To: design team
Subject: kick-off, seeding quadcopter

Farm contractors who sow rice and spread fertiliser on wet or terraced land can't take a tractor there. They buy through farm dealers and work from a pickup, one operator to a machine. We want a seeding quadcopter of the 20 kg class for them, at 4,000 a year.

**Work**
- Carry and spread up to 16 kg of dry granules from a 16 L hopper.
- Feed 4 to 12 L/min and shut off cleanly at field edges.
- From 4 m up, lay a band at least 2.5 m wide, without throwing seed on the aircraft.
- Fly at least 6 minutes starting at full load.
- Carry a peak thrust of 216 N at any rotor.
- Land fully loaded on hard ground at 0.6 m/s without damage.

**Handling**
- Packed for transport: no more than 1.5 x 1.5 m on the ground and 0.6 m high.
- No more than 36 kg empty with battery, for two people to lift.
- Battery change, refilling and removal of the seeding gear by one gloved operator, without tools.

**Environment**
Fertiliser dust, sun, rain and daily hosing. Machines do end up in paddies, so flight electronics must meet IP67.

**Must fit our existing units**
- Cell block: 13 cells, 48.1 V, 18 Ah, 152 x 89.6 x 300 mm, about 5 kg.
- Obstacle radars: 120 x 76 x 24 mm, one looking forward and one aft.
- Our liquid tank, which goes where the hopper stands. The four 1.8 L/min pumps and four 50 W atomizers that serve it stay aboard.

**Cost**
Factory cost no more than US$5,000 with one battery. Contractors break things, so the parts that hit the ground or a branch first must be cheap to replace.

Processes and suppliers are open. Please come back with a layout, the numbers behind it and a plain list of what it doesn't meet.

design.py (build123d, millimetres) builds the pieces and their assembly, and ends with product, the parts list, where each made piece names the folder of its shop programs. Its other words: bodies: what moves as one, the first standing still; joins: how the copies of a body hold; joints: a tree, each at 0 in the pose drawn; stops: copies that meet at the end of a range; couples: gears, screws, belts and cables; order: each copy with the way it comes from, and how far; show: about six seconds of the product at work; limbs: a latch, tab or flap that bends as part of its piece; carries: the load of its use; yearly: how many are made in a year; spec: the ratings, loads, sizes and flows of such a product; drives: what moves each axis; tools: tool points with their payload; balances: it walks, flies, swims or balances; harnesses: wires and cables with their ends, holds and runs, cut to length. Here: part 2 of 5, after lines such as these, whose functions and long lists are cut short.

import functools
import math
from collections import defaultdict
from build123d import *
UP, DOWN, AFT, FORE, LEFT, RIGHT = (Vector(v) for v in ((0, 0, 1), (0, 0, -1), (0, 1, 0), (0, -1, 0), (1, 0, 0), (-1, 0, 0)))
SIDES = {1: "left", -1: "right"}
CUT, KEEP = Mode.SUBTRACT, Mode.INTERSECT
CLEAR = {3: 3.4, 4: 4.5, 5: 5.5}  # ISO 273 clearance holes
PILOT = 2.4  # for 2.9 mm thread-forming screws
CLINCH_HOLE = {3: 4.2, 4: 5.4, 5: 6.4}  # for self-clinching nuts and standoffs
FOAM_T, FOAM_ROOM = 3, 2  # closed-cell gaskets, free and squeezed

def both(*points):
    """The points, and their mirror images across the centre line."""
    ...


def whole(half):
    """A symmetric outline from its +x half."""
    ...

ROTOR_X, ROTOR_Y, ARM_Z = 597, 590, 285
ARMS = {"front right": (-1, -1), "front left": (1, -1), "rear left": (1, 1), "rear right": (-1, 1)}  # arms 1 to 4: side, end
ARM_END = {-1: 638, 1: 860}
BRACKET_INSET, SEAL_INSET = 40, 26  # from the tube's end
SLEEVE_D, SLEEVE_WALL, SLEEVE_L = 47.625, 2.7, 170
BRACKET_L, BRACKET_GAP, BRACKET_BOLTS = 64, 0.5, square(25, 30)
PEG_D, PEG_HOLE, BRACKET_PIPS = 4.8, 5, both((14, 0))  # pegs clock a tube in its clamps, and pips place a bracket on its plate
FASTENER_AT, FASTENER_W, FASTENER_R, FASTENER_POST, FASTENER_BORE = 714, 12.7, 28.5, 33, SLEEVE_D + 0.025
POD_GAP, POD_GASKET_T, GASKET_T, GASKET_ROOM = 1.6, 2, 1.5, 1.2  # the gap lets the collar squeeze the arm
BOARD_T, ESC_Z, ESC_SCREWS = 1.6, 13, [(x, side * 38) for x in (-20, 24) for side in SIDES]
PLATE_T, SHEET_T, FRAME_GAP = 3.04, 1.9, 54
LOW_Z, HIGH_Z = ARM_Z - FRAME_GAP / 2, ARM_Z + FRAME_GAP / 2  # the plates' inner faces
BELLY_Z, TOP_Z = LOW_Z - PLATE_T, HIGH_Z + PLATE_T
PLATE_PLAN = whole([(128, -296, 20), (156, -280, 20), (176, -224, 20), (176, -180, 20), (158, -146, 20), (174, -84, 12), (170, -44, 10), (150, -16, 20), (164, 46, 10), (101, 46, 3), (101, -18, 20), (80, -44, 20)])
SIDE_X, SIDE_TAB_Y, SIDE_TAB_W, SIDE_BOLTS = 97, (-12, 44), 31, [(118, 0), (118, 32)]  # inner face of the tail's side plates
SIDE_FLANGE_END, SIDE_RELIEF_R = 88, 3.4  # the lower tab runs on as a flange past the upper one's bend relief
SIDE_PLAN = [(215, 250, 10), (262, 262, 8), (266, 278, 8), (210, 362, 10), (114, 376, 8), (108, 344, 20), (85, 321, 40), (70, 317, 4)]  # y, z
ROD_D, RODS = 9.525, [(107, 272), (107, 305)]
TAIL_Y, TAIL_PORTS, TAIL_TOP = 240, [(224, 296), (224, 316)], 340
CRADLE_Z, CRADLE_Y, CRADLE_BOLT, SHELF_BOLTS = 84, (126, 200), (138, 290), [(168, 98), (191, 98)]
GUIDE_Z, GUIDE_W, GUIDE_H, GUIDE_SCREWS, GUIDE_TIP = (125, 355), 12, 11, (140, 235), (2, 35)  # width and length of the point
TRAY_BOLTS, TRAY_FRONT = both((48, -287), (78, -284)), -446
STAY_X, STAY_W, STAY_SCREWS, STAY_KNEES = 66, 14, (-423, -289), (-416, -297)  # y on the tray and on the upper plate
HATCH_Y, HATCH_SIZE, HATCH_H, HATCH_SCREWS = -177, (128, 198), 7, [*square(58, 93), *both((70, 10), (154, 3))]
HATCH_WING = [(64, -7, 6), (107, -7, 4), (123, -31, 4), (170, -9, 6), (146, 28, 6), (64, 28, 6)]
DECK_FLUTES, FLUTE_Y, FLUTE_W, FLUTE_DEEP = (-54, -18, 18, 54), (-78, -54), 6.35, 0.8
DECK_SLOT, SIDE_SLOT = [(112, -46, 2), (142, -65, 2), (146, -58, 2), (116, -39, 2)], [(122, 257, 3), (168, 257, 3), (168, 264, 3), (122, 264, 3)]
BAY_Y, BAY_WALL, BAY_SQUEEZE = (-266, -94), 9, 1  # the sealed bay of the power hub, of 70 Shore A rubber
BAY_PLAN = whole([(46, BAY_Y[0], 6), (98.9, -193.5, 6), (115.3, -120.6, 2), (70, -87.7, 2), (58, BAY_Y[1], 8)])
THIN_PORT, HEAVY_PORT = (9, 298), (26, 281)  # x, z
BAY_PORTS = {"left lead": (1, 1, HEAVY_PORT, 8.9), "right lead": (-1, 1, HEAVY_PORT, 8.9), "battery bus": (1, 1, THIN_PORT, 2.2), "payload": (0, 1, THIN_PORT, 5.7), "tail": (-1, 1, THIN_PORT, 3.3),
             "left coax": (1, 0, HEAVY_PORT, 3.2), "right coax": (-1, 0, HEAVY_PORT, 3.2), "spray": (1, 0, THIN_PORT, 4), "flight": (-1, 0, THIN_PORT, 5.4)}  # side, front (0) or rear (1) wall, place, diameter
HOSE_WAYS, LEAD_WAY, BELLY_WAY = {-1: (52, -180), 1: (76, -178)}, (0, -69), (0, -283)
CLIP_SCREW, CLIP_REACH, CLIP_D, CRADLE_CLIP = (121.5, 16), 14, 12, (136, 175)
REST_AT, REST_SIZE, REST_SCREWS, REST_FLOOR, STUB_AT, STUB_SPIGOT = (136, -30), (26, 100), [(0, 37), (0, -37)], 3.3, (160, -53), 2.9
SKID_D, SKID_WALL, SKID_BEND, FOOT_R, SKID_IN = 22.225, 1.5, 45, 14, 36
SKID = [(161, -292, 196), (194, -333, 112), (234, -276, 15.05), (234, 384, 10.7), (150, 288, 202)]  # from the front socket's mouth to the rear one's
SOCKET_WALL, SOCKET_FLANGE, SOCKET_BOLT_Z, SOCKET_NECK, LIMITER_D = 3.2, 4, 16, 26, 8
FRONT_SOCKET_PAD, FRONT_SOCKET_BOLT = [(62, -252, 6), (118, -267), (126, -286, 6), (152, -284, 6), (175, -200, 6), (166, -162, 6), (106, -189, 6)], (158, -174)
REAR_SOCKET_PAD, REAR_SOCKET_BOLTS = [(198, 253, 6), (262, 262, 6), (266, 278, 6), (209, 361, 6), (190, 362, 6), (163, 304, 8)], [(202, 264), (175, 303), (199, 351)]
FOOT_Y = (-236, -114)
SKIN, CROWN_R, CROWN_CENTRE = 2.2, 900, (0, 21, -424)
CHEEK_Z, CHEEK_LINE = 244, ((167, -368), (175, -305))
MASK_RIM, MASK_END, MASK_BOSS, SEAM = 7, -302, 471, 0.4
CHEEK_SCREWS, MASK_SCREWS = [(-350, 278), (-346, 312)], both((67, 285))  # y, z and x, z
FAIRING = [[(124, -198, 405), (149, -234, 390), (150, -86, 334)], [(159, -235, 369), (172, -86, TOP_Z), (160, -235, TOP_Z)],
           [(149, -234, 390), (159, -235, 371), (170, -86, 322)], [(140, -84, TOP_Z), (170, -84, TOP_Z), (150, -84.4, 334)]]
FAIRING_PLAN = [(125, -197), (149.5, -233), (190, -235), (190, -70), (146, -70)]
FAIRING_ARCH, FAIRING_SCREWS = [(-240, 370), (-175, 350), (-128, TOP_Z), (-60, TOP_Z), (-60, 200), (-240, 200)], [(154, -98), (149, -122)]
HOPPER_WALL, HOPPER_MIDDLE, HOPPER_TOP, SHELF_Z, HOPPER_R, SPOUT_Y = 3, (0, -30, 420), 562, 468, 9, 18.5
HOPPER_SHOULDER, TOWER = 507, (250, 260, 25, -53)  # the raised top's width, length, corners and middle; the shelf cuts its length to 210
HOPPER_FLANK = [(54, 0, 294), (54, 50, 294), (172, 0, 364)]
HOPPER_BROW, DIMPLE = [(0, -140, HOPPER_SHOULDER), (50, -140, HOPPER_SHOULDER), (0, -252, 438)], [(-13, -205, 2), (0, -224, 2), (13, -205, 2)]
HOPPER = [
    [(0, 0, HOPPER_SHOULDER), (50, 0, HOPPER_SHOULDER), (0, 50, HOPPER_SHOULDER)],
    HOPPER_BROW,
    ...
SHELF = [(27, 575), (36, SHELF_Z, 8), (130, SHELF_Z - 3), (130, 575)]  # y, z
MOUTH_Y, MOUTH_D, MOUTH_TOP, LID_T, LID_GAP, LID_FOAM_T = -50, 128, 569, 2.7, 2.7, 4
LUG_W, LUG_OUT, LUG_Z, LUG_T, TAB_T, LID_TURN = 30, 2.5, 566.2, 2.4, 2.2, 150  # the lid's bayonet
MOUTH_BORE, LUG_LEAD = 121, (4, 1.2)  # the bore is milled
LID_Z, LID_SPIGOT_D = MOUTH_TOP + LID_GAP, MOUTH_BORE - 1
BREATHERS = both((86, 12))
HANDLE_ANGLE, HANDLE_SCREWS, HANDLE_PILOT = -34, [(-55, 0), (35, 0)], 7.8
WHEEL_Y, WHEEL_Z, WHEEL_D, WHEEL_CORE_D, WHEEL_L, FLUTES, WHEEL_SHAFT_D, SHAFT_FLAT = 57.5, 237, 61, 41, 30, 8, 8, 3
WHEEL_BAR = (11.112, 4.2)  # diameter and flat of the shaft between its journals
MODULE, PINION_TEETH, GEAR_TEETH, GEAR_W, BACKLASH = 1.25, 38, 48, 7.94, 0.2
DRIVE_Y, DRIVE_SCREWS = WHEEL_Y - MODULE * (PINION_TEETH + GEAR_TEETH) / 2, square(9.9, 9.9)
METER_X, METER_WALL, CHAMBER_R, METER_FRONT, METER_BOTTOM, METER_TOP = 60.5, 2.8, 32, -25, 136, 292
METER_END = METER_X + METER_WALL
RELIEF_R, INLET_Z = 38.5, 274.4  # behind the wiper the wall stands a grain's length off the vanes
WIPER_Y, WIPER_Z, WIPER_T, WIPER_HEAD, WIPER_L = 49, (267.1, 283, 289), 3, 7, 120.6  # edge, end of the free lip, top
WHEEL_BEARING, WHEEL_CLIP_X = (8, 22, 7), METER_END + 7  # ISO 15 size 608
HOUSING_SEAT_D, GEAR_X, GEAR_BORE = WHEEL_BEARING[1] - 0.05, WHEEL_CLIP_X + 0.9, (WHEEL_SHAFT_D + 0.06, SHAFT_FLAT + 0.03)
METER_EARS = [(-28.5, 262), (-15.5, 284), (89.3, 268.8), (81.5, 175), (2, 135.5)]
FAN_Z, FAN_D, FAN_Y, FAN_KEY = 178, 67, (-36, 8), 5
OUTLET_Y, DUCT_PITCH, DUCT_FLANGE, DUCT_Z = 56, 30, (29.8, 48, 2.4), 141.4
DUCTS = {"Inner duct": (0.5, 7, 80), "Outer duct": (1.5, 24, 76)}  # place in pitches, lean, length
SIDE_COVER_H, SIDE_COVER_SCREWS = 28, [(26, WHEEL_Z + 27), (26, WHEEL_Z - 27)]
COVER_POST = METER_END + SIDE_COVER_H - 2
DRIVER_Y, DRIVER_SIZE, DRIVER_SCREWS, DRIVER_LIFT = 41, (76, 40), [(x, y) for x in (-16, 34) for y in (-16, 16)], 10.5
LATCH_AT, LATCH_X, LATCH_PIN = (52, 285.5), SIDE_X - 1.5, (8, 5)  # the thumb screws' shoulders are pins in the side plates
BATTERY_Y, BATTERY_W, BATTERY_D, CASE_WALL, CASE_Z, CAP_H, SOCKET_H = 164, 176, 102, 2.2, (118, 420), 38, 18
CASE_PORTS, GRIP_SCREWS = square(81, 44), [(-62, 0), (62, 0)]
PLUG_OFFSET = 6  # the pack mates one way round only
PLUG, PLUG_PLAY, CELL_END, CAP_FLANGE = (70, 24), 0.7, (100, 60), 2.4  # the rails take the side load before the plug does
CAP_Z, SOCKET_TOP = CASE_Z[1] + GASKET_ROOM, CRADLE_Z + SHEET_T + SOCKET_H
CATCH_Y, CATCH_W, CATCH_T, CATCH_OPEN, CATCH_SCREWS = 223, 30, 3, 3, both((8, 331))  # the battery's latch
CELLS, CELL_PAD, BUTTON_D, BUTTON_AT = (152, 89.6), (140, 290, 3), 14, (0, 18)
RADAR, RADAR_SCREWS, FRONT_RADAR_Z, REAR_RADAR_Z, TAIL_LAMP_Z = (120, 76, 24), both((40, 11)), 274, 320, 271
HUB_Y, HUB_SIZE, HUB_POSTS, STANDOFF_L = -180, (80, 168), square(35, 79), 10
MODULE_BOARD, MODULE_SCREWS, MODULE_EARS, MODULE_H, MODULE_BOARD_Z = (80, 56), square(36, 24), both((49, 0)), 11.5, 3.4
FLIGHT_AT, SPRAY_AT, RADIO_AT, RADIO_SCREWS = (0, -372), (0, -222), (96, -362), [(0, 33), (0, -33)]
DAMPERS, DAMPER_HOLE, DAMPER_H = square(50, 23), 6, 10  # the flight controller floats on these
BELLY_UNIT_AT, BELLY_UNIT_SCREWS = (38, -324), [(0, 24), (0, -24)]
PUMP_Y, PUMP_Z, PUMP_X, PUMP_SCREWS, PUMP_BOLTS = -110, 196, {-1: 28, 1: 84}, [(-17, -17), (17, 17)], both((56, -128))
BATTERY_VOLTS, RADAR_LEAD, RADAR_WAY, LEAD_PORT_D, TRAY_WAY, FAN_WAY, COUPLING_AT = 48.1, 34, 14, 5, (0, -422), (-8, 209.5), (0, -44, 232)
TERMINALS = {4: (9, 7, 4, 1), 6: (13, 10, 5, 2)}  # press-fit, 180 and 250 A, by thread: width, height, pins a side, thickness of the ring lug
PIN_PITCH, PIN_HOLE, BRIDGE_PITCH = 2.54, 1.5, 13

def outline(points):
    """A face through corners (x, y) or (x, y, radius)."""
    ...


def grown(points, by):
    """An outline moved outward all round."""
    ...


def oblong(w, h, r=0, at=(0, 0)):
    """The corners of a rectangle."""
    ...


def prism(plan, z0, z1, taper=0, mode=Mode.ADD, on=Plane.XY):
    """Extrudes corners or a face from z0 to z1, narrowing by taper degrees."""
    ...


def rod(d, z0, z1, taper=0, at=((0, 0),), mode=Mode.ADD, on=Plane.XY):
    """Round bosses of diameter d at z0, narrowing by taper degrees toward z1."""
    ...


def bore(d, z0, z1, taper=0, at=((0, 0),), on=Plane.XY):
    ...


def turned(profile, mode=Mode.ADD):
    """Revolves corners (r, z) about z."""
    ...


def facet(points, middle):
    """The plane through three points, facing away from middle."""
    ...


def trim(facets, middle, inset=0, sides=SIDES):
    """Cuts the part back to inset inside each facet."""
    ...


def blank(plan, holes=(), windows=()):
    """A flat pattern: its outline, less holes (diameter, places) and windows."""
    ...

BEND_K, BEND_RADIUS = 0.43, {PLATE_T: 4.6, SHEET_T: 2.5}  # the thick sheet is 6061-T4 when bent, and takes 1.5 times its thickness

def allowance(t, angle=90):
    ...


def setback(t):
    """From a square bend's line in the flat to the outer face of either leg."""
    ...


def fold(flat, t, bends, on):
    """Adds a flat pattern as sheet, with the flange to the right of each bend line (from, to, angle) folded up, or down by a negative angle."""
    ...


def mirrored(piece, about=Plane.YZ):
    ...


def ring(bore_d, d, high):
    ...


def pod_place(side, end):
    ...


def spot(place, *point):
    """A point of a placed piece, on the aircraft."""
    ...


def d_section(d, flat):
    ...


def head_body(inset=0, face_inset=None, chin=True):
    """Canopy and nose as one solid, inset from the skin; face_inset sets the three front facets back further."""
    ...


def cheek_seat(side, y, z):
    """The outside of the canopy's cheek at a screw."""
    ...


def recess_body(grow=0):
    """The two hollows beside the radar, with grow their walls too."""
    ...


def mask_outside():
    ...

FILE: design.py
def make_nose_mask():
    """The black face and chin; the front radar looks through it."""
    with BuildPart() as room:
        add(head_body(SKIN))
        add(recess_body(SKIN), mode=CUT)
    with BuildPart() as behind:
        add(head_body(-20, MASK_RIM))
        prism(oblong(500, 1200), 100, CHEEK_Z - SEAM, mode=CUT)
        add(recess_body(SKIN), mode=CUT)
    with BuildPart() as mask:
        add(mask_outside())
        add([room.part, behind.part], mode=CUT)
        prism(oblong(500, 1000), -MASK_END, 0, mode=CUT, on=Plane.XZ)
        rod(8, 468.5, -TRAY_FRONT, 0.6, MASK_SCREWS, on=Plane.XZ)
        rod(8, 468.5, MASK_BOSS, 1, MASK_SCREWS, on=Plane.XZ)
        bore(4, -TRAY_FRONT, MASK_BOSS, 0.6, MASK_SCREWS, on=Plane.XZ)
        prism(whole([(62, -348, 8), (64, -290)]), 200, 225, mode=CUT)  # the searchlight and the terrain radar look down through this
        prism(oblong(RADAR[0] + 1, RADAR[1] + 1, 8.5, (0, FRONT_RADAR_Z)), 460, 480, mode=CUT, on=Plane.XZ)
    return mask.part


def fairing_body(inset=0):
    with BuildPart() as body:
        prism(oblong(90, 180, at=(145, -160)), TOP_Z - 10, 440)
        trim(FAIRING, (130, -160, 320), inset, [1])
    return body.part


@functools.cache
def make_fairing_left():
    """Carries the canopy's shoulder down to the upper plate."""
    with BuildPart() as room:
        add(fairing_body(SKIN))
        bore(11, TOP_Z - 1, 400, -1, FAIRING_SCREWS)
    with BuildPart() as fairing:
        add(fairing_body())
        add(room.part, mode=CUT)
        prism(FAIRING_PLAN, 410, 300, 0.7, KEEP)
        prism(FAIRING_ARCH, 0, 200, mode=CUT, on=Plane.YZ)
        bore(7, TOP_Z + SKIN, 400, -1, FAIRING_SCREWS)
        bore(CLEAR[3], TOP_Z, 400, at=FAIRING_SCREWS)
    return fairing.part


def make_fairing_right():
    return mirrored(make_fairing_left())


def hatch_plan(inset, y=0):
    w, l = (size / 2 - inset for size in HATCH_SIZE)
    return whole([(w - 14, y - l, 6), (w, y + 14 - l, 6), (w, y + l - 14, 6), (w - 14, y + l, 6)])


def hatch_body(inset=0):
    with BuildPart() as body:
        prism(hatch_plan(6 + inset), 0, HATCH_H - inset, 20)
    return body.part


HATCH_GASKET = hatch_plan(3), hatch_plan(8)


def make_hatch_gasket():
    with BuildPart() as gasket:
        extrude(blank(HATCH_GASKET[0], windows=HATCH_GASKET[1:]), FOAM_T)
    return gasket.part


def make_hatch():
    """Closes the upper plate over the power hub."""
    w, l = (size / 2 for size in HATCH_SIZE)
    with BuildPart() as hatch:
        prism(whole([(w, -l, 6), *HATCH_WING, (w, l, 6)]), 0, 2, 2)
        add(hatch_body())
        add(hatch_body(2), mode=CUT)
        with GridLocations(0, 40, 1, 4):
            prism(oblong(90, 1.6), HATCH_H, HATCH_H + 0.8, 10)
        rod(6.4, 0, -FOAM_ROOM, 2, HATCH_SCREWS)  # stops that set the gasket's squeeze
        bore(3.6, -FOAM_ROOM, 2, at=HATCH_SCREWS)  # ISO 273 coarse
    return hatch.part


# Frame


def bracket_place(side, end):
    return pod_place(side, end) * Pos(BRACKET_INSET - ARM_END[end], 0, 0)


def through_bolts():
    """The bolts that draw plates, brackets and side fasteners together."""
    points = [spot(bracket_place(*arm), *p) for arm in ARMS.values() for p in BRACKET_BOLTS]
    points += [spot(pod_place(side, 1), -FASTENER_AT, side * FASTENER_POST) for side in SIDES]
    return [(p.X, p.Y) for p in points]


def pip_holes():
    return PEG_HOLE, [spot(bracket_place(*arm), *p) for arm in ARMS.values() for p in BRACKET_PIPS]


def front_socket_bolts():
    """The two inner bolts of the left front arm, which also hold its leg socket."""
    return [tuple(spot(bracket_place(1, -1), x, y))[:2] for x, y in BRACKET_BOLTS if x < 0]


def around(centre, points):
    return [(centre[0] + x, centre[1] + y) for x, y in points]


def upper_plate_holes():
    """Tapped M3."""
    return [*around((0, HATCH_Y), HATCH_SCREWS), *both(*FAIRING_SCREWS, *around(REST_AT, REST_SCREWS), (STAY_X, STAY_SCREWS[1]))]


def upper_plate_flat():
    return blank(PLATE_PLAN, [(CLEAR[5], [*through_bolts(), *both(*SIDE_BOLTS)]), pip_holes(), (10, both(STUB_AT))], [hatch_plan(16, HUB_Y), *([(side * x, y, r) for x, y, r in DECK_SLOT] for side in SIDES)])


def make_upper_plate():
    with BuildPart() as plate:
        extrude(upper_plate_flat(), PLATE_T)
        bore(3, 0, PLATE_T, at=upper_plate_holes())
        with BuildSketch(Plane.XY.offset(PLATE_T)):
            with Locations(*[(x, sum(FLUTE_Y) / 2) for x in DECK_FLUTES]):
                SlotCenterToCenter(FLUTE_Y[1] - FLUTE_Y[0], FLUTE_W, 90)
        extrude(amount=-FLUTE_DEEP, mode=CUT)
    return plate.part


def lower_plate_nuts():
    return [*around(SPRAY_AT, MODULE_EARS), *PUMP_BOLTS]


def lower_plate_flat():
    holes = [(CLEAR[5], [*through_bolts(), *both(*SIDE_BOLTS), *TRAY_BOLTS]), (CLEAR[4], both(CLIP_SCREW)), (10, both(*HOSE_WAYS.values())), (16, [BELLY_WAY]), pip_holes()]
    pressed = [(CLINCH_HOLE[3], around((0, HUB_Y), HUB_POSTS)), (CLINCH_HOLE[4], lower_plate_nuts()), (CLINCH_HOLE[5], both(FRONT_SOCKET_BOLT))]
    return blank(PLATE_PLAN, [*holes, *pressed], [oblong(128, 30, 10, LEAD_WAY)])


def make_lower_plate():
    with BuildPart() as plate:
        extrude(lower_plate_flat(), PLATE_T)
    return plate.part


def bay_port(name):
    side, wall, (x, z), _ = BAY_PORTS[name]
    return side * x, BAY_Y[wall] + (wall - 0.5) * BAY_WALL, z


def under_bay_joint():
    """All that lies under the joint of the bay's two seals; it runs through the middle of each arm and cable."""
    joint = whole([(150, ARM_Z), (40, ARM_Z), (35, HEAVY_PORT[1]), (19, HEAVY_PORT[1]), (14, THIN_PORT[1])])
    with BuildPart() as lower:
        prism([*joint, (-150, 200), (150, 200)], 0, 400, on=Plane.XZ)
    return lower.part


def bay_openings():
    with BuildPart() as openings:
        for arm in ARMS.values():
            rod(SLEEVE_D - 0.4, -BRACKET_INSET, -BRACKET_L / 2, on=Plane(bracket_place(*arm) * Plane.YZ.location))
        for name, (*_, d) in BAY_PORTS.items():
            rod(d, -BAY_WALL, BAY_WALL, on=Plane(bay_port(name), x_dir=LEFT, z_dir=AFT))
    return openings.part


def make_bay_seal(up):
    """Half of the rubber wall that the frame plates squeeze round the power hub, the arms' ends and every cable"""
    with BuildPart() as seal:
        prism(grown(BAY_PLAN, BAY_WALL), LOW_Z - BAY_SQUEEZE, HIGH_Z + BAY_SQUEEZE)
        prism(BAY_PLAN, BELLY_Z, TOP_Z, mode=CUT)
        for arm in ARMS.values():
            prism(oblong(BRACKET_L + 1, 74, 6), -FRAME_GAP, FRAME_GAP, mode=CUT, on=Plane(bracket_place(*arm)))  # room for the arm's brackets
        bore(20, BELLY_Z, TOP_Z, at=[BELLY_WAY])  # and for the grommet
        add(under_bay_joint(), mode=CUT if up > 0 else KEEP)
        add(bay_openings(), mode=CUT)
    return seal.part


def side_plate_sheet():
    """Flat pattern, bends and place of the left side plate, whose two tabs fold outward between the frame plates."""
    (y0, y1), y2, r, back = SIDE_TAB_Y, SIDE_FLANGE_END, SIDE_RELIEF_R, setback(PLATE_T)
    low, high, tab, relief = LOW_Z + back, HIGH_Z - back, SIDE_TAB_W - back, allowance(PLATE_T) / 2 + r
    plan = [(y0, low - tab, 4), (y2, low - tab, 12), (y2, low + relief, r), (y2 + 2 * r, low + relief, r), (y2 + 2 * r, SIDE_PLAN[0][1], 4), *SIDE_PLAN,
            (y1 + 12, high - relief, 15), (y1, high - relief, r), (y1, high + tab, 4), (y0, high + tab, 4)]
    nuts = [(y, line + up * (x - SIDE_X - back)) for x, y in SIDE_BOLTS for line, up in ((low, -1), (high, 1))]
    clip = [(CLIP_SCREW[1], low - (CLIP_SCREW[0] - SIDE_X - back))]
    flat = blank(plan, [(CLINCH_HOLE[5], nuts), (CLINCH_HOLE[4], clip), (CLEAR[5], [*RODS, *REAR_SOCKET_BOLTS, CRADLE_BOLT]), (LATCH_PIN[0] + 0.4, [LATCH_AT]), (CLEAR[4], TAIL_PORTS)], [SIDE_SLOT])
    return flat, PLATE_T, [((y0, low), (y2, low), 90), ((y1, high), (y0, high), 90)], Plane.YZ.offset(SIDE_X)


@functools.cache
def make_side_plate_left():
    with BuildPart() as plate:
        fold(*side_plate_sheet())
    return plate.part


def make_side_plate_right():
    return mirrored(make_side_plate_left())


SOCKET_SCREWS = both((62, 0))


def hanger_flat():
    """A leg of the battery's cradle; x and y are the aircraft's y and z."""
    y0, y1 = CRADLE_Y
    plan = [(y0, CRADLE_Z, 6), (y1, CRADLE_Z, 6), (y1, 240, 6), (y1 + 11, 254, 6), (y1 + 11, 361, 6), (y0, 361, 6)]
    holes = [(CLINCH_HOLE[5], [*REAR_SOCKET_BOLTS, CRADLE_BOLT]), (CLEAR[3], [(BATTERY_Y, z) for z in GUIDE_SCREWS]), (CLEAR[4], [*SHELF_BOLTS, (CRADLE_CLIP[0] + CLIP_REACH, CRADLE_CLIP[1])])]
    return blank(plan, holes, [oblong(22, 52, 6, (143, 121)), oblong(16, 110, 6, (184, 175))])


def make_battery_hanger():
    with BuildPart() as hanger:
        extrude(hanger_flat(), SHEET_T)
    return hanger.part


def shelf_sheet():
    (y0, y1), back = CRADLE_Y, setback(SHEET_T)
    line = SIDE_X - SHEET_T - back
    plan = whole([(line - 6, y0, 6), (line - 6, 158, 2), (line + 26, 158, 4), (line + 26, y1, 4)])
    holes = [*around((0, BATTERY_Y), SOCKET_SCREWS), *both(*[(line + z - CRADLE_Z - back, y) for y, z in SHELF_BOLTS])]
    return blank(plan, [(CLEAR[4], holes)]), SHEET_T, [((line, 158), (line, y1), 90), ((-line, y1), (-line, 158), 90)], Plane.XY.offset(CRADLE_Z)


def make_battery_shelf():
    with BuildPart() as shelf:
        fold(*shelf_sheet())
    return shelf.part


def belly_unit_screws():
    return both(*around(BELLY_UNIT_AT, [(y, x) for x, y in BELLY_UNIT_SCREWS]))


def tray_nuts():
    """The nuts in the tray's floor: thread, places, and whether they stand on top (1) or underneath (-1)."""
    return [(3, both(*around(RADIO_AT, RADIO_SCREWS), (STAY_X, STAY_SCREWS[0])), -1), (3, belly_unit_screws(), 1), (5, TRAY_BOLTS, 1)]


def tray_sheet():
    """The avionics shelf: a front wall for radar and mask, and a tab inside each cheek of the canopy"""
    back, cheek = setback(SHEET_T), cheek_seat(1, -348, LOW_Z + 4)
    out = Vector(cheek.z_dir.X, cheek.z_dir.Y).normalized()
    a, b = (Vector(cheek.origin.X, cheek.origin.Y) - out * (SKIN + back) + UP.cross(out) * reach for reach in (-11, 11))
    front, wall, tab = TRAY_FRONT + back, 42, out * 61
    half = [(73, front - wall, 4), (73, front + 6), (a.X - 10, a.Y - 10 * out.Y / out.X), (*tuple(a + tab)[:2], 4), (*tuple(b + tab)[:2], 4), (b.X - 10, b.Y - 10 * out.Y / out.X), (84, -276, 6), (44, -276, 6), (24, -302, 6)]
    wall_holes = [(d, [(x, front - (z - LOW_Z - back)) for x, z in places]) for d, places in ((CLEAR[4], around((0, FRONT_RADAR_Z), RADAR_SCREWS)), (CLINCH_HOLE[3], MASK_SCREWS))]
    bends = [((-73, front), (73, front), 90), ((a.X, a.Y), (b.X, b.Y), 91), ((-b.X, b.Y), (-a.X, a.Y), 91)]
    return blank(whole(half), [*wall_holes, (12, [TRAY_WAY]), (DAMPER_HOLE, around(FLIGHT_AT, DAMPERS)), *((CLINCH_HOLE[d], places) for d, places, _ in tray_nuts())]), SHEET_T, bends, Plane.XY.offset(LOW_Z)


def make_nose_tray():
    with BuildPart() as tray:
        fold(*tray_sheet())
        for side in SIDES:
            for y, z in CHEEK_SCREWS:
                bore(CLINCH_HOLE[4], 0, -6, on=cheek_seat(side, y, z))
    return tray.part


def stay_sheet():
    """Hangs the tray's front from the upper plate"""
    low, high = (Vector(0, y, z + SHEET_T / 2) for y, z in zip(STAY_KNEES, (LOW_Z + SHEET_T, TOP_Z)))
    angle = (high - low).get_angle(AFT)
    short = (BEND_RADIUS[SHEET_T] + SHEET_T / 2) * math.tan(math.radians(angle / 2)) - allowance(SHEET_T, angle) / 2
    line, w = (high - low).length / 2 - short, STAY_W / 2
    eyes = [(math.copysign(line - short, y - knee) + y - knee, 0) for y, knee in zip(STAY_SCREWS, STAY_KNEES)]
    flat = blank([(eyes[0][0] - 6, -w, 4), (eyes[1][0] + 6, -w, 4), (eyes[1][0] + 6, w, 4), (eyes[0][0] - 6, w, 4)], [(CLEAR[3], eyes)])
    middle = Plane((low + high) / 2, x_dir=high - low, z_dir=LEFT.cross(high - low))
    return flat, SHEET_T, [((-line, w), (-line, -w), angle), ((line, -w), (line, w), -angle)], middle.offset(-SHEET_T / 2)


def make_tray_stay():
    with BuildPart() as stay:
        fold(*stay_sheet())
    return stay.part


def pump_bracket_sheet():
    """Hangs under the lower plate with the four pumps in a row"""
    back, half = setback(SHEET_T), 68
    line, pumps = BELLY_Z - back, both(*[(x, PUMP_Z) for x in PUMP_X.values()])
    plan = whole([(110, PUMP_Z - 28, 8), (110, PUMP_Z + 26, 8), (half, PUMP_Z + 36, 6), (half, line + 26, 4)])
    holes = [(29, pumps), (CLEAR[3], [p for pump in pumps for p in around(pump, PUMP_SCREWS)]), (CLEAR[4], [(x, line + PUMP_Y + SHEET_T - y - back) for x, y in PUMP_BOLTS])]
    return blank(plan, holes), SHEET_T, [((half, line), (-half, line), 90)], Plane.XZ.offset(-PUMP_Y - SHEET_T)


def make_pump_bracket():
    with BuildPart() as bracket:
        fold(*pump_bracket_sheet())
    return bracket.part


def make_cross_rod():
    with BuildPart() as bar:
        rod(ROD_D, -SIDE_X, SIDE_X)
        for side in SIDES:
            bore(5, side * SIDE_X, side * (SIDE_X - 12))
            bore(4.2, side * SIDE_X, side * (SIDE_X - 15))
    return bar.part


def tail_beam_section():
    with BuildSketch() as section:
        add(outline(oblong(2.5, 78, 1, (TAIL_Y - 1.25, TAIL_TOP - 39))))
        add(outline(oblong(6, 24, 1, (CATCH_Y + 3, TAIL_TOP - 12))))
        for y, z in TAIL_PORTS:
            add(outline(oblong(TAIL_Y - y - 1, 2.5, at=((TAIL_Y + y - 1) / 2, z))))
        with Locations(*TAIL_PORTS):
            Circle(4.2)
            Circle(1.65, mode=CUT)
    return section.face()


def make_tail_beam():
    """Rear cross beam; it carries the rear radar, the tail lamp and the battery's latch."""
    with BuildPart() as beam:
        prism(tail_beam_section(), -SIDE_X, SIDE_X, on=Plane.YZ)
        for side in SIDES:
            bore(4, side * SIDE_X, side * (SIDE_X - 12), at=TAIL_PORTS, on=Plane.YZ)
        bore(CLEAR[4], -TAIL_Y, 3 - TAIL_Y, at=around((0, REAR_RADAR_Z), RADAR_SCREWS), on=Plane.XZ)
        bore(RADAR_WAY, -TAIL_Y, 3 - TAIL_Y, at=[(0, REAR_RADAR_Z - RADAR_LEAD)], on=Plane.XZ)
        bore(9, -CATCH_Y, -CATCH_Y - 6, at=around((0, REAR_RADAR_Z), RADAR_SCREWS), on=Plane.XZ)
        bore(4, -CATCH_Y, -CATCH_Y - 6, at=CATCH_SCREWS, on=Plane.XZ)
    return beam.part


def make_battery_latch(drilled=True):
    """A leaf whose hook springs over the rim of the battery's cap; a thumb pushes it aft"""
    front, tip, hook = CATCH_Y - CATCH_T, BATTERY_Y + BATTERY_D / 2 - 2.5, CAP_Z + CAP_FLANGE + 0.05
    section = [(CATCH_Y, TAIL_TOP - 18), (CATCH_Y, hook + 16, 6), (CATCH_Y + 8, hook + 32, 1.5), (front + 8, hook + 34, 1.5), (front, hook + 17), (tip, hook + 2, 1), (tip, hook), (front, hook, 1), (front, TAIL_TOP - 18, 1)]
    with BuildPart() as latch:
        for side in SIDES:
            prism(section, 0, side * CATCH_W / 2, 0.5, on=Plane.YZ)
            prism([(tip + 2.4, hook + 2.6, 0.8), (front + 1, hook + 2.6, 0.8), (front + 1, hook + 14.5, 0.8)], side * CATCH_W / 2, side * 1.5, 0.6, CUT, Plane.YZ)
        if drilled:
            bore(CLEAR[4], -CATCH_Y, -front, at=CATCH_SCREWS, on=Plane.XZ)
    return latch.part


def make_battery_guide():
    """Rail for the groove in the battery's side; its back is x = 0"""
    with BuildPart() as rail:
        prism([(0, GUIDE_Z[0]), (0, GUIDE_Z[1]), (-GUIDE_H, GUIDE_Z[1] - GUIDE_H), (-GUIDE_H, GUIDE_Z[0])], -GUIDE_W / 2, GUIDE_W / 2, on=Plane.XZ)
        prism(whole([(GUIDE_W / 2, GUIDE_Z[0]), (GUIDE_W / 2, GUIDE_Z[1] - GUIDE_TIP[1]), (GUIDE_TIP[0] / 2, GUIDE_Z[1])]), -GUIDE_H, 0, mode=KEEP, on=Plane.YZ)
        bore(PILOT, 0, -GUIDE_H, at=[(0, z) for z in GUIDE_SCREWS], on=Plane.YZ)
    return rail.part


# Landing gear


def skid_corners(side=1):
    """The skid's centre line from end to end, before its corners are rounded."""
    points = [Vector(side * x, y, z) for x, y, z in SKID]
    return [points[0] + (points[0] - points[1]).normalized() * SKID_IN, *points[1:-1], points[-1] + (points[-1] - points[-2]).normalized() * SKID_IN]


def socket_frame(end, side=1):
    """A leg socket's own axes: z up the leg from its mouth, x along the cross bolt."""
    mouth, knee = (Vector(side * x, y, z) for x, y, z in (SKID[:2] if end < 0 else SKID[:-3:-1]))
    leg = (mouth - knee).normalized()
    return Plane(mouth, x_dir=Vector(0.2 * side, 1).cross(leg) if end < 0 else LEFT - leg * leg.X, z_dir=leg)


@functools.cache
def make_skid_left():
    with BuildPart() as skid:
        with BuildLine() as path:
            FilletPolyline(*skid_corners(), radius=SKID_BEND)
        with BuildSketch(socket_frame(-1).offset(SKID_IN)):
            Circle(SKID_D / 2)
            Circle(SKID_D / 2 - SKID_WALL, mode=CUT)
        sweep(path=path.wire())
        for end in (-1, 1):
            bore(CLEAR[5], -15, 15, at=[(0, SOCKET_BOLT_Z)], on=Plane(socket_frame(end).location * Plane.YZ.location))
    return skid.part


def make_skid_right():
    return mirrored(make_skid_left())


def socket_seat(end):
    """The face of the frame that a left socket is bolted to, in the socket's axes; z points into the frame."""
    face = Plane.XY.offset(BELLY_Z) if end < 0 else Plane((SIDE_X + PLATE_T, 0, 0), x_dir=UP, z_dir=RIGHT)
    return Plane(socket_frame(end).location.inverse() * face.location)


SOCKET_W, SOCKET_FLARE = SKID_D + 2 * SOCKET_WALL + 0.4, {-1: (2, 34), 1: (12, 1)}  # degrees, fore and aft


def socket_strut(end, inset=0):
    """A socket's tapering strut, running on past the frame; with inset its hollow, which starts at the neck."""
    w, (fore, aft), sections = SOCKET_W - 2 * inset, (math.tan(math.radians(a)) for a in SOCKET_FLARE[end]), []
    for z in (SOCKET_NECK, 220) if inset else (0, SOCKET_NECK, 220):
        flare = max(z - SOCKET_NECK, 0)
        plan = oblong(w + z * 0.02, w + z * 0.02 + flare * (fore + aft), SOCKET_W / 2 - 1 - inset, (0, flare * (aft - fore) / 2))
        sections.append(outline(plan).outer_wire().moved(Pos(0, 0, z)))
    return Solid.make_loft(sections, ruled=True)


def socket_bolts(end):
    return [*front_socket_bolts(), FRONT_SOCKET_BOLT] if end < 0 else [(z, y) for y, z in REAR_SOCKET_BOLTS]


@functools.cache
def leg_socket(end, drilled=True):
    seat = socket_seat(end)
    pad = FRONT_SOCKET_PAD if end < 0 else [(z, y, r) for y, z, r in REAR_SOCKET_PAD]
    with BuildPart() as hollow:
        add(socket_strut(end, SOCKET_WALL))
        prism(oblong(60, SOCKET_W + 4) if end > 0 else oblong(SOCKET_W, SOCKET_W, SOCKET_W / 2 - 1), 0, SKID_IN + SOCKET_WALL, 0.6, CUT)  # a cup whose floor takes the leg's thrust
    with BuildPart() as socket:
        add(socket_strut(end))
        prism(oblong(2000, 2000), 0, 400, mode=CUT, on=seat)
        rims = [grown(pad, -inset).outer_wire().moved(seat.location) for inset in (0.1, 0.8)]
        add(Solid.make_loft([rims[0], rims[1].translate(DOWN * SOCKET_FLANGE / seat.z_dir.Z)], ruled=True))
        add(hollow.part, mode=CUT)
        bore(SKID_D + 0.2, SKID_IN, 0, -0.55)
        if drilled:
            bore(LIMITER_D - 0.06, -SOCKET_FLANGE, 0, at=socket_bolts(end), on=seat)  # metal sleeves take the bolts' preload
            bore(CLEAR[5], -20, 20, at=[(0, SOCKET_BOLT_Z)], on=Plane.YZ)
    return socket.part


def make_front_socket_left():
    return leg_socket(-1)


def make_front_socket_right():
    return mirrored(leg_socket(-1))


def make_rear_socket_left():
    return leg_socket(1)


def make_rear_socket_right():
    return mirrored(leg_socket(1))


def make_skid_sleeve():
    r, long = SKID_D / 2 - 0.1, FOOT_Y[1] - FOOT_Y[0]
    with BuildPart() as sleeve:
        turned([(r, 0), (r + 1.5, 0), (r + 2.2, 4), (r + 2.2, long - 36), (FOOT_R, long - 33), (FOOT_R, long - 3), (r + 1.5, long), (r, long)])
    return sleeve.part


# Hopper


SPOUT_NECK, SPOUT_BEAD, SPOUT_Z, SPOUT_HOLE = (107, 42), (118, 53), (275, METER_TOP - METER_WALL - 0.1), (98, 34)
SPOUT_SHOULDER = METER_TOP - 1


def bayonet_lugs():
    """A lug on each side of the mouth, with a lead-in at one end and a stop under the other."""
    w, top = LUG_W / 2, LUG_Z + LUG_T
    with BuildPart() as lugs:
        with PolarLocations(0, 2):
            prism([(w, top), (-w - LUG_T, top), (-w - LUG_T, LUG_Z - TAB_T), (-w, LUG_Z - TAB_T), (-w, LUG_Z), (w - LUG_LEAD[0], LUG_Z), (w, LUG_Z + LUG_LEAD[1])], 0, MOUTH_D, on=Plane.YZ)
        rod(MOUTH_D + 2 * LUG_OUT, HOPPER_TOP, MOUTH_TOP, mode=KEEP)
    return lugs.part

@functools.cache
def hopper_body(inset=0):
    r, ceiling = MOUTH_D / 2 - inset, HOPPER_TOP - inset
    w, l, corner, y = TOWER
    with BuildPart() as tower:
        prism(oblong(w - 2 * inset, l - 2 * inset, corner - inset, (0, y)), SHELF_Z + 2, ceiling, 1)
        fillet(tower.edges().group_by(Axis.Z)[-1], HOPPER_R - inset)
    with BuildPart() as dimple:
        prism(Pos(0, inset / 2) * grown(DIMPLE, 0.7 * inset), 440, HOPPER_TOP)
        prism(oblong(400, 400), -1 - inset, -100, mode=CUT, on=facet(HOPPER_BROW, HOPPER_MIDDLE))
    with BuildPart() as body:
        prism(oblong(500, 600), 280, 600)
        trim(HOPPER, HOPPER_MIDDLE, HOPPER_R)
        offset(amount=HOPPER_R - inset)
        add(tower.part)
        prism(grown(SHELF, inset), -200, 200, mode=CUT, on=Plane.YZ)
        add(dimple.part, mode=CUT)
        prism(oblong(500, 600), 200, SPOUT_SHOULDER + inset, mode=CUT)
        for (w, h), corner, z0, z1 in ((SPOUT_NECK, 8, SPOUT_Z[0] + 5, 320), (SPOUT_BEAD, 10, SPOUT_Z[0] + inset, SPOUT_Z[1] - inset)):
            prism(oblong(w - 2 * inset, h - 2 * inset, corner - inset, (0, SPOUT_Y)), z0, z1)
        throat = [e for e in body.edges() if abs(e.center().Z - SPOUT_Z[1] + inset) < 0.01 and abs(e.center().X) < SPOUT_NECK[0] / 2 - inset + 0.1 and abs(e.center().Y - SPOUT_Y) < SPOUT_NECK[1] / 2 - inset + 0.1]
        fillet(throat, 0.8 * inset + 0.5)
        with Locations((0, MOUTH_Y)):
            turned([(0, ceiling - 2), (r + 4, ceiling - 2), (r + 4, ceiling), (r, ceiling, 0.8 * inset + 0.5), (r, MOUTH_TOP - inset), (0, MOUTH_TOP - inset)])
            if not inset:
                add(bayonet_lugs())
    return body.part


def make_hopper():
    with BuildPart() as hopper:
        add(hopper_body())
        add(hopper_body(HOPPER_WALL), mode=CUT)
        prism(oblong(*SPOUT_HOLE, 6, (0, SPOUT_Y)), SPOUT_Z[0], SPOUT_Z[0] + 4, mode=CUT)
        bore(MOUTH_BORE, HOPPER_TOP, MOUTH_TOP, at=[(0, MOUTH_Y)])
        bore(8, HOPPER_TOP - 5, HOPPER_TOP, at=BREATHERS)
    return hopper.part


def lid_tabs(z0, z1):
    """The two places where the lid's skirt reaches in under the lugs."""
    with BuildPart() as tabs:
        rod(MOUTH_D + 2 * LUG_OUT + 1.4, z0, z1, -0.6)
        bore(MOUTH_D + 1.2, z0, z1, 0.6)
        prism(oblong(2 * MOUTH_D, LUG_W), z0, z1, -0.6, KEEP)
    return tabs.part


def lid_slots():
    """What the mould's cavity forms over each tab, with the ramp that leads it under its lug."""
    catch = LUG_Z - LID_Z
    with BuildPart() as slots:
        add(lid_tabs(catch - TAB_T, LID_T + 1))
        with PolarLocations(0, 2):
            prism([(-LUG_W, -20), (LUG_W, -20), (LUG_W, catch), (9 - LUG_W / 2, catch), (-LUG_W, catch - 3.6)], 1, MOUTH_D, mode=CUT, on=Plane.YZ)
    return slots.part


def make_hopper_lid():
    """A turn clockwise draws it down on its foam ring; its underside is z = 0."""
    r, spigot, hem = MOUTH_D / 2 + LUG_OUT + 0.5, LID_SPIGOT_D / 2, LUG_Z - LID_Z - TAB_T
    with BuildPart() as lid:
        turned([(0, 0), (spigot - 1.8, 0), (spigot - 1.7, -6), (spigot - 0.6, -6), (spigot - 0.1, -5), (spigot, 0), (r, 0), (r + 0.1, hem), (r + 2.4, hem), (r + 2.2, LID_T, 1), (0, LID_T)])
        add(lid_tabs(hem, hem + TAB_T))
        add(lid_slots(), mode=CUT)  # they lie outside the seal
        bore(CLEAR[3], 0, LID_T, at=HANDLE_SCREWS, on=Plane.XY.rotated((0, 0, HANDLE_ANGLE)))
    return lid.part


LID_FOAM = (LID_SPIGOT_D - 1.6, MOUTH_D + 1.6)


def make_lid_gasket():
    return ring(*LID_FOAM, LID_FOAM_T)


def make_lid_handle():
    """A ribbed bow; y is up from the lid, z across it."""
    bow = [(-64, 0), (-48, 0), (-44, 2), (4, 13, 20), (22, 13, 6), (30, 0), (46, 0), (28, 21, 10), (2, 21, 30), (-64, 8.5, 3)]
    with BuildPart() as handle:
        for side in SIDES:
            prism(bow, 0, side * 9, 1)
            prism([(-49, 4.5, 0.8), (3.5, 15.3, 22), (23.5, 15.3, 8), (31.4, 2.3, 0.8), (41, 2.3, 0.8), (27, 18.7, 8), (2.3, 18.7, 28), (-49, 7.8, 0.8)], side * 9, side * 1.2, 1, CUT)
            prism(oblong(10, 4, 0.8, (HANDLE_SCREWS[0][0] - 1, 4.3)), side * 9, side * 1.2, 1, CUT)
        for x, _ in HANDLE_SCREWS:
            prism(oblong(6, 8, at=(x, 5)), -2.8, 2.8)
        bore(PILOT, 0, -HANDLE_PILOT, at=HANDLE_SCREWS, on=Plane.XZ)
    return handle.part


def rest_body(inset=0):
    with BuildPart() as body:
        prism(oblong(REST_SIZE[0] - 2 * inset, REST_SIZE[1] - 2 * inset, 6 - inset), 0, 50, 2)
        trim([[(x - REST_AT[0], y, z - TOP_Z + 0.2) for x, y, z in HOPPER_FLANK]], (0, 0, 0), inset, [1])
    return body.part


def make_hopper_rest():
    """Soft wedge under each flank of the hopper."""
    with BuildPart() as room:
        add(rest_body(3.5))
        bore(11.6, 0, 50, -1, REST_SCREWS)
        prism(oblong(REST_SIZE[0], 2.4), 0, 50, -0.7, CUT)  # rib
    with BuildPart() as rest:
        add(rest_body())
        add(room.part, mode=CUT)
        bore(7, REST_FLOOR, 50, -1, REST_SCREWS)
        bore(CLEAR[3], 0, REST_FLOOR, at=REST_SCREWS)
    return rest.part


# Spreader


def meter_back(r, y, z):
    """The wall behind the wheel: an arc between two slopes of 45 degrees, from y below to z above."""
    apex = WHEEL_Y + r * math.sqrt(2)
    return [(y, WHEEL_Z - apex + y), (apex, WHEEL_Z, r), (apex - z + WHEEL_Z, z)]


def meter_outside():
    """The left housing's outer body: x and y are the aircraft's y and z, and z runs outward from the centre line."""
    throat = SPOUT_Y - SPOUT_BEAD[1] / 2 - 0.8 - METER_WALL
    with BuildPart() as body:
        prism([(METER_FRONT, 139, 6), (28.5, 139), (28.5, METER_BOTTOM, 1), (84, METER_BOTTOM, 2), (84, 145, 2), (78, 145), *meter_back(RELIEF_R + METER_WALL, 78, METER_TOP),
               (throat, METER_TOP, 3), (throat, 274), (METER_FRONT, 274, 6)], 0, METER_END, 0.5)
    return body.part


def wiper_section(edge=WIPER_Z[0], grow=0):
    y, top = WIPER_Y - grow, WIPER_Z[2] + grow
    back, head, under = WIPER_Y + WIPER_T + grow, WIPER_Y + WIPER_HEAD + grow, WIPER_Z[2] - WIPER_T - grow
    return [(y, edge), (back, edge), (back, under), (head, under), (head, top), (y, top)]


def meter_rooms():
    """What the core forms: seed way, motor bay and air way, with the seats of spout, fan and ducts."""
    front = METER_FRONT + METER_WALL
    with BuildPart() as rooms:
        prism([(front, 216, 1), (35.9, 216), (35.9, INLET_Z - 39.9), (-1, INLET_Z - 3), (front, INLET_Z - 3, 3)], 0, METER_X, 0.5)  # motor bay
        prism([(front, 141.8, 3), (29, 141.8, 1), (29, 144.6), (35, 144.6, 1), (35, 174), (37, 174), (37, 150), (51, 150), (51, 214), (front, 214, 1)], 0, METER_X, 0.5)  # plenum, and the jet's nozzle
        bore(2 * CHAMBER_R + 4, 0, METER_X, -0.5, [(WHEEL_Y, WHEEL_Z)])
        rod(2 * CHAMBER_R, 0, METER_X, 0.5, [(WHEEL_Y, WHEEL_Z)])
        prism([(-1.6, INLET_Z + 1.6), (30, INLET_Z - 30), (WHEEL_Y, INLET_Z - 30), (WHEEL_Y, INLET_Z + 1.6)], 0, METER_X, 0.5)  # inlet, on the wheel's rising side
        prism(oblong(38, METER_WALL, at=(SPOUT_Y - 2, INLET_Z - 0.9)), METER_X, SPOUT_NECK[0] / 2, 0.5, CUT)  # ledge under the spout
        prism([(WIPER_Y + 1, WHEEL_Z), *meter_back(RELIEF_R, 73, WIPER_Z[1]), (WIPER_Y + 1, WIPER_Z[1])], 0, METER_X, 0.5)  # room for the lip to give way
        prism([(59, WIPER_Z[1] - 2), (67.9, WIPER_Z[1] - 2), (60.2, WIPER_Z[2] - 0.3), (59, WIPER_Z[2] - 0.3)], 0, METER_X, 0.5)
        prism(wiper_section(270, 0.55), 0, METER_X, 0.5)
        prism([(37, 130), (75.2, 130), (75.2, 220), (53, 220), (53, 164), (37, 164)], 0, METER_X, 0.5)  # drop chute and mixing box
        prism(oblong(SPOUT_BEAD[1] + 1.6, SPOUT_Z[1] - SPOUT_Z[0] + 1.2, 1, (SPOUT_Y, sum(SPOUT_Z) / 2)), 0, METER_X, 0.5)
        prism(oblong(SPOUT_NECK[1] + 2.6, 16, at=(SPOUT_Y, METER_TOP)), 0, SPOUT_NECK[0] / 2 + 0.9, 0.5)
        prism(oblong(DUCT_FLANGE[1] + 1.1, DUCT_FLANGE[2] + 1.1, at=(OUTLET_Y, DUCT_Z - DUCT_FLANGE[2] / 2)), 0, METER_X, 0.5)
        prism([(37, 130), (75.2, 130), (75.2, DUCT_Z - 1.5), (37, DUCT_Z - 1.5)], 0, METER_END, 0.5)  # lets the outer duct lean
        prism(oblong(8, 6, at=(METER_FRONT + 2, FAN_Z + FAN_D / 2 - 1)), 0, FAN_KEY / 2 + 0.1)
        rod(FAN_D, METER_FRONT - 2, METER_FRONT + 6, at=[(FAN_Z, 0)], on=Plane.YZ)
    return rooms.part


def latch_ramp():
    """A rib under the thumb screw's boss; it leads the spreader between the side plates."""
    y, z = LATCH_AT
    with BuildPart() as ramp:
        prism(oblong(2.8, 9, at=(y, z - 8.5)), METER_END, LATCH_X, 0.6)
        trim([[(0, z - 5.5, LATCH_X), (1, z - 5.5, LATCH_X), (0, z - 13, LATCH_X - 4)]], (0, z, 0))
    return ramp.part


def meter_housing(geared, seat):
    with BuildPart() as housing:
        add(meter_outside())
        rod(10, 0, 9 if geared else 3, 1, METER_EARS)
        add(meter_rooms(), mode=CUT)
        bore(PILOT if geared else CLEAR[3], 0, 9 if geared else 3, at=METER_EARS)
        rod(WHEEL_BEARING[1] + 5.4, METER_END, WHEEL_CLIP_X, 1, [(WHEEL_Y, WHEEL_Z)])
        bore(seat, METER_END, WHEEL_CLIP_X, -0.6 * (seat < HOUSING_SEAT_D), [(WHEEL_Y, WHEEL_Z)])  # moulded small, and milled
        bore(14, METER_END - 1, METER_END, at=[(WHEEL_Y, WHEEL_Z)])
        bore(WHEEL_SHAFT_D + 0.6, METER_X, METER_END, at=[(WHEEL_Y, WHEEL_Z)])  # dust lip
        rod(11.5, METER_END, LATCH_X, 0.6, [LATCH_AT])
        add(latch_ramp())
        bore(6, LATCH_X, LATCH_X - 8, at=[LATCH_AT])  # M5 heat-set insert
        bore(5.8, LATCH_X - 8, METER_END, 0.6, [LATCH_AT])
        rod(7, METER_END, COVER_POST, 0.6, SIDE_COVER_SCREWS)
        bore(PILOT, COVER_POST, COVER_POST - 10, at=SIDE_COVER_SCREWS)
        bore(3.2, METER_X, COVER_POST - 10, 1, SIDE_COVER_SCREWS)
        if geared:
            bore(22.2, METER_X, METER_END, at=[(DRIVE_Y, WHEEL_Z)])
            bore(CLEAR[3], METER_X, METER_END, at=around((DRIVE_Y, WHEEL_Z), DRIVE_SCREWS))
        else:
            rod(6.4, METER_END, METER_END + DRIVER_LIFT, 1, around((DRIVER_Y, WHEEL_Z), DRIVER_SCREWS))
            bore(PILOT, METER_END + 2, METER_END + DRIVER_LIFT, at=around((DRIVER_Y, WHEEL_Z), DRIVER_SCREWS))
            bore(16, METER_X, METER_END, at=[(-8, WHEEL_Z)])  # the gearmotor's leads
            bore(7, METER_X, METER_END, at=[FAN_WAY])  # the fan's leads
    return housing.part


def make_meter_housing_left(seat=HOUSING_SEAT_D):
    return meter_housing(True, seat)


def make_meter_housing_right(seat=HOUSING_SEAT_D):
    return mirrored(meter_housing(False, seat), Plane.XY)


def side_cover_body(inset=0):
    r, front = CHAMBER_R + 2.6 - inset, METER_FRONT - WHEEL_Y + 0.5 + inset
    with BuildPart() as body:
        prism([(front, -r, 6 - inset), (r, -r, r - 0.5), (r, r, r - 0.5), (front, r, 6 - inset)], 0, SIDE_COVER_H - inset, 1)
        fillet(body.edges().group_by(Axis.Z)[-1], 3 - inset)
    return body.part


def cover_notch(mode=CUT):
    """The gasket's lead way stands in this."""
    prism([(-5, 0), (5, 0), (4.5, 10, 4), (-4.5, 10, 4)], METER_FRONT - WHEEL_Y, METER_FRONT - WHEEL_Y + 4, mode=mode, on=Plane.YZ)


def make_side_cover():
    """Over the gears on the left and the driver board on the right; its origin is on the wheel's axis."""
    with BuildPart() as cover:
        add(side_cover_body())
        add(side_cover_body(2), mode=CUT)
        bore(CLEAR[3], 0, SIDE_COVER_H, at=around((-WHEEL_Y, -WHEEL_Z), SIDE_COVER_SCREWS))
        cover_notch()
        prism(oblong(300, 100), 0, GASKET_ROOM, mode=CUT)
    return cover.part


COVER_PORT = Plane((METER_FRONT - WHEEL_Y + 0.5, 0, 5.2), x_dir=AFT, z_dir=RIGHT)


def make_side_gasket(punched=True):
    with BuildPart() as band:
        prism(oblong(300, 100), 0, GASKET_T)
        cover_notch(Mode.ADD)
    with BuildPart() as gasket:
        add(side_cover_body())
        add(side_cover_body(2), mode=CUT)
        add(band.part, mode=KEEP)
        if punched:
            bore(LEAD_PORT_D, -4, 1, on=COVER_PORT)
    return gasket.part


def make_wheel_segment():
    """A quarter of the fluted metering wheel; the four stand with their vanes in line, and give 170 cm3 a turn."""
    with BuildPart() as wheel:
        for side in SIDES:
            end = side * WHEEL_L / 2
            rod(WHEEL_CORE_D, 0, end, 0.5)
            with PolarLocations((WHEEL_D + WHEEL_CORE_D) / 4 - 0.5, FLUTES, 180 / FLUTES / 2):
                prism(oblong((WHEEL_D - WHEEL_CORE_D) / 2 + 1, 2.4), 0, end, 0.5)
            bore(WHEEL_CORE_D - 5.2, 0, end, -1)
            rod(16, 0, end, 0.5)
            with PolarLocations(13, 4, 34):
                prism(oblong(12, 2.2), 0, end, 0.5)
            prism(d_section(WHEEL_BAR[0] + 0.05, WHEEL_BAR[1] + 0.03), 0, end, -0.5, CUT)
    return wheel.part


WHEEL_SEAT_D, END_PLAY = WHEEL_SHAFT_D - 0.01, 0.2  # g6: with its circlip off, a housing half slides off the shaft for cleaning
WHEEL_SHAFT_ENDS, WHEEL_GROOVES = (-WHEEL_CLIP_X - 2.5, GEAR_X + GEAR_W + 3), (-WHEEL_CLIP_X - 0.9 - END_PLAY, WHEEL_CLIP_X, GEAR_X + GEAR_W + END_PLAY)


def make_wheel_shaft():
    with BuildPart() as shaft:
        rod(WHEEL_SEAT_D, *WHEEL_SHAFT_ENDS)
        chamfer(shaft.edges().filter_by(GeomType.CIRCLE), 0.5)
        for z in WHEEL_GROOVES:
            turned(oblong(2, 0.9, at=(4.8, z + 0.45)), CUT)  # DIN 471 groove 7.6 x 0.9
        prism(d_section(*WHEEL_BAR), -2 * WHEEL_L, 2 * WHEEL_L)
        prism(oblong(4, 10, at=(SHAFT_FLAT + 2, 0)), GEAR_X - 0.5, WHEEL_SHAFT_ENDS[1], mode=CUT)
    return shaft.part


def gear_holes(teeth):
    r = round(MODULE * teeth / 4) + 1
    return 2 * r - 18, [(r, 0), (0, r), (-r, 0), (0, -r)]


def spur_gear(teeth):
    """Involute teeth of 20 degrees, lightening holes and a D bore."""
    pitch, (hole, places) = MODULE * teeth / 2, gear_holes(teeth)
    base, root, tip = pitch * math.cos(math.radians(20)), pitch - 1.25 * MODULE, pitch + MODULE

    def flank(k, side, r):
        roll = math.acos(min(base / r, 1))
        angle = 2 * math.pi * k / teeth + side * ((math.pi * MODULE - BACKLASH) / 4 / pitch + math.tan(math.radians(20)) - math.radians(20) - math.tan(roll) + roll)
        return Vector(r * math.cos(angle), r * math.sin(angle))

    edges = []
    for k in range(teeth):
        edges += [Edge.make_three_point_arc(*[flank(k, side, r) for r in (root, pitch, tip)]) for side in SIDES]
        edges += [Edge.make_line(flank(k, -1, tip), flank(k, 1, tip)), Edge.make_line(flank(k, 1, root), flank(k + 1, -1, root))]
    with BuildPart() as gear:
        prism(Face(Wire(edges)), 0, GEAR_W)
        bore(hole, 0, GEAR_W, at=places)
        prism(d_section(*GEAR_BORE), 0, GEAR_W, mode=CUT)
    return gear.part


def make_pinion():
    return spur_gear(PINION_TEETH)


def make_wheel_gear():
    return spur_gear(GEAR_TEETH)


def duct_seat(lean):
    """The top of a duct's flange, in the duct's own axes."""
    return Plane(Rot(0, lean, 0))


def duct_pipe(lean, length, inset=0):
    slant = DUCT_FLANGE[2] * math.sin(math.radians(lean))
    with BuildPart() as pipe:
        prism(oblong((DUCT_FLANGE[0] - 0.2) * math.cos(math.radians(lean)) - slant - 2 * inset, 37 - 2 * inset, 10 - inset, (-slant / 2, 0)), 10, -length, 0.6)
    return pipe.part


def duct(_, lean, length):
    """A seed duct along -z; its slanting flange lies in the housing's groove."""
    seat = duct_seat(lean)
    with BuildPart() as pipe:
        add(duct_pipe(lean, length))
        prism(oblong(100, 100), 0, 40, mode=CUT, on=seat)
        prism(oblong(*DUCT_FLANGE[:2]), -DUCT_FLANGE[2], 0, on=seat)
        prism(oblong(20, 60, at=(DUCT_FLANGE[0] / 2 * math.cos(math.radians(lean)) + 10, 0)), -20, 20, mode=CUT, on=Plane.XY.rotated((0, 0, 180)))
        add(duct_pipe(lean, length, 1.5), mode=CUT)
    return pipe.part


def make_inner_duct():
    return duct(*DUCTS["Inner duct"])


def make_outer_duct():
    return duct(*DUCTS["Outer duct"])


def make_wiper():
    """Rubber lip that strikes the flutes off level and gives way to a grain; its head slides into both housings"""
    with BuildPart() as strip:
        prism(wiper_section(), -WIPER_L / 2, WIPER_L / 2)
    return strip.part


# Battery


def case_wall(inset=0):
    x, y, groove, floor = BATTERY_W / 2 - inset, BATTERY_D / 2 - inset, GUIDE_W / 2 + 0.4 + inset, SIDE_X - SHEET_T - GUIDE_H - 0.5 - inset
    quarter = [(floor, groove, 0.5), (x, groove, 0.5), (x, y, 8 - inset), (48, y, 1), (46, y - 2, 1), (26, y - 2, 1), (24, y, 1)]
    return whole([*[(a, -b, r) for a, b, r in reversed(quarter)], *quarter])


def case_section():
    with BuildSketch() as section:
        add(outline(case_wall()))
        add(outline(case_wall(CASE_WALL)), mode=CUT)
        with Locations(*[(x + math.copysign(1.2, x), y + math.copysign(1.2, y)) for x, y in CASE_PORTS]):
            Circle(4.8)
        with Locations(*CASE_PORTS):
            Circle(1.65, mode=CUT)
    return section.face()


def make_battery_case():
    with BuildPart() as case:
        prism(case_section(), *CASE_Z)
        bore(4, CASE_Z[0], CASE_Z[0] + 12, at=CASE_PORTS)
        bore(4, CASE_Z[1], CASE_Z[1] - 12, at=CASE_PORTS)
    return case.part


CORNER, FOOT_H = 22, CASE_Z[0] - GASKET_ROOM - SOCKET_TOP - FOAM_ROOM


def battery_end_body(high, inset=0):
    """An end of the battery from the case's end at z = 0, with its corners stepped down for the screws."""
    x, y = BATTERY_W / 2 - inset, BATTERY_D / 2 - inset
    quarter = [(x - 6, y - CORNER, 3.5 - inset), (x - CORNER, y - CORNER, 3 + inset), (x - CORNER, y - 3, 3.5 - inset)]
    with BuildPart() as body:
        prism(whole([*[(a, -b, r) for a, b, r in reversed(quarter)], *quarter]), 0, high - inset, 1)
        if high == CAP_H:
            prism(oblong(104 + 2 * inset, 66 + 2 * inset, 10 + inset), high, 8 - inset, 2, CUT)  # room for the hand
            prism(oblong(142 + 2 * inset, 24 + 2 * inset, 3 + inset), high, high - 8 - inset, 2, CUT)
            for side in SIDES:
                prism(oblong(10 + 2 * inset, 40, at=(side * 30, 40)), high, 8 - inset, 2, CUT)  # drains
    return body.part


def battery_end(high):
    with BuildPart() as end:
        prism(oblong(BATTERY_W + 1, BATTERY_D + 1, 8), 0, CAP_FLANGE, 1)
        add(battery_end_body(high))
        add(battery_end_body(high, 2.4), mode=CUT)
        bore(CLEAR[4], 0, 3, at=CASE_PORTS)
    return end.part


def make_battery_cap():
    with BuildPart() as cap:
        add(battery_end(CAP_H))
        bore(CLEAR[3], 0, CAP_H, at=GRIP_SCREWS)
        bore(BUTTON_D + 3, 0, 9, at=[BUTTON_AT])
        with GridLocations(0, 81, 1, 2):
            prism(oblong(116, 4, 1.5), CAP_H, CAP_H - 0.8, 10, CUT)
    return cap.part


def make_battery_foot():
    with BuildPart() as foot:
        add(battery_end(FOOT_H))
        with GridLocations(2 * (SIDE_X - SHEET_T), 0, 2, 1):
            prism(oblong(2 * GUIDE_H + 1, GUIDE_W + 1, 0.5), 0, 3, mode=CUT)
        prism(plug_plan(0.5, PLUG_OFFSET), 0, FOOT_H, mode=CUT)  # for the plug
    return foot.part


def plug_plan(grow=0, y=-PLUG_OFFSET):
    return oblong(PLUG[0] + 2 * grow, PLUG[1] + 2 * grow, 4 + grow, (0, y))


BATTERY_SEALS = {  # outline, holes, windows, thickness
    "Case gasket": (case_wall(), [(CLEAR[4], CASE_PORTS)], [whole([(72, -45.5, 2), (79, -37, 2), (79, 37, 2), (72, 45.5, 2)])], GASKET_T),
    "Plug gasket": (oblong(*CELL_END, 8), [], [plug_plan()], GASKET_T),
    "Socket seal": (plug_plan(7), [], [plug_plan(1)], FOAM_T),  # also lifts the pack against its latch
}


def make_battery_seal(name):
    *pattern, thick = BATTERY_SEALS[name]
    with BuildPart() as seal:
        extrude(blank(*pattern), thick)
    return seal.part


def make_button_boot():
    """Squeezed between cap and cells, it shuts the hole of the power switch"""
    with BuildPart() as boot:
        prism(oblong(*CELL_END, 8), 0, GASKET_T)
        rod(BUTTON_D + 2.8, 0, 6.1, 2, [BUTTON_AT])
        bore(BUTTON_D + 0.4, 0, 4.9, 2, [BUTTON_AT])
    return boot.part


def make_cell_pad():
    """Keeps the cells off the case, and lets them swell"""
    with BuildPart() as pad:
        prism(oblong(*CELL_PAD[:2], 5), 0, CELL_PAD[2])
    return pad.part


def make_battery_corner():
    with BuildPart() as corner:
        prism(oblong(CORNER, CORNER, 7), 0, CAP_H - 2, 1)
        chamfer(corner.edges().group_by(Axis.Z)[-1], 3)
        prism(oblong(CORNER - 5, CORNER - 5, 4.5), 0, CAP_H - 6, 1, CUT)
    return corner.part


def make_battery_grip():
    with BuildPart() as grip:
        prism(oblong(140, 22, 3), 0, 10, 1)
        fillet(grip.edges().group_by(Axis.Z)[-1], 2)
        prism(oblong(135, 17, 1), 0, 7.5, 1, CUT)
        rod(6.6, 8, 0, 1, GRIP_SCREWS)
        bore(PILOT, 0, 8, at=GRIP_SCREWS)
    return grip.part


# Circuit boards


def board(plan, screws, *holes):
    with BuildPart() as bare:
        extrude(blank(plan, [(3.2, screws), *holes]), BOARD_T)
    return bare.part


def terminal_pins(thread, places=((0, 0),)):
    n = TERMINALS[thread][2]
    return [(x + (i - (n - 1) / 2) * PIN_PITCH, y + (j - (n - 1) / 2) * PIN_PITCH) for x, y in places for i in range(n) for j in range(n)]
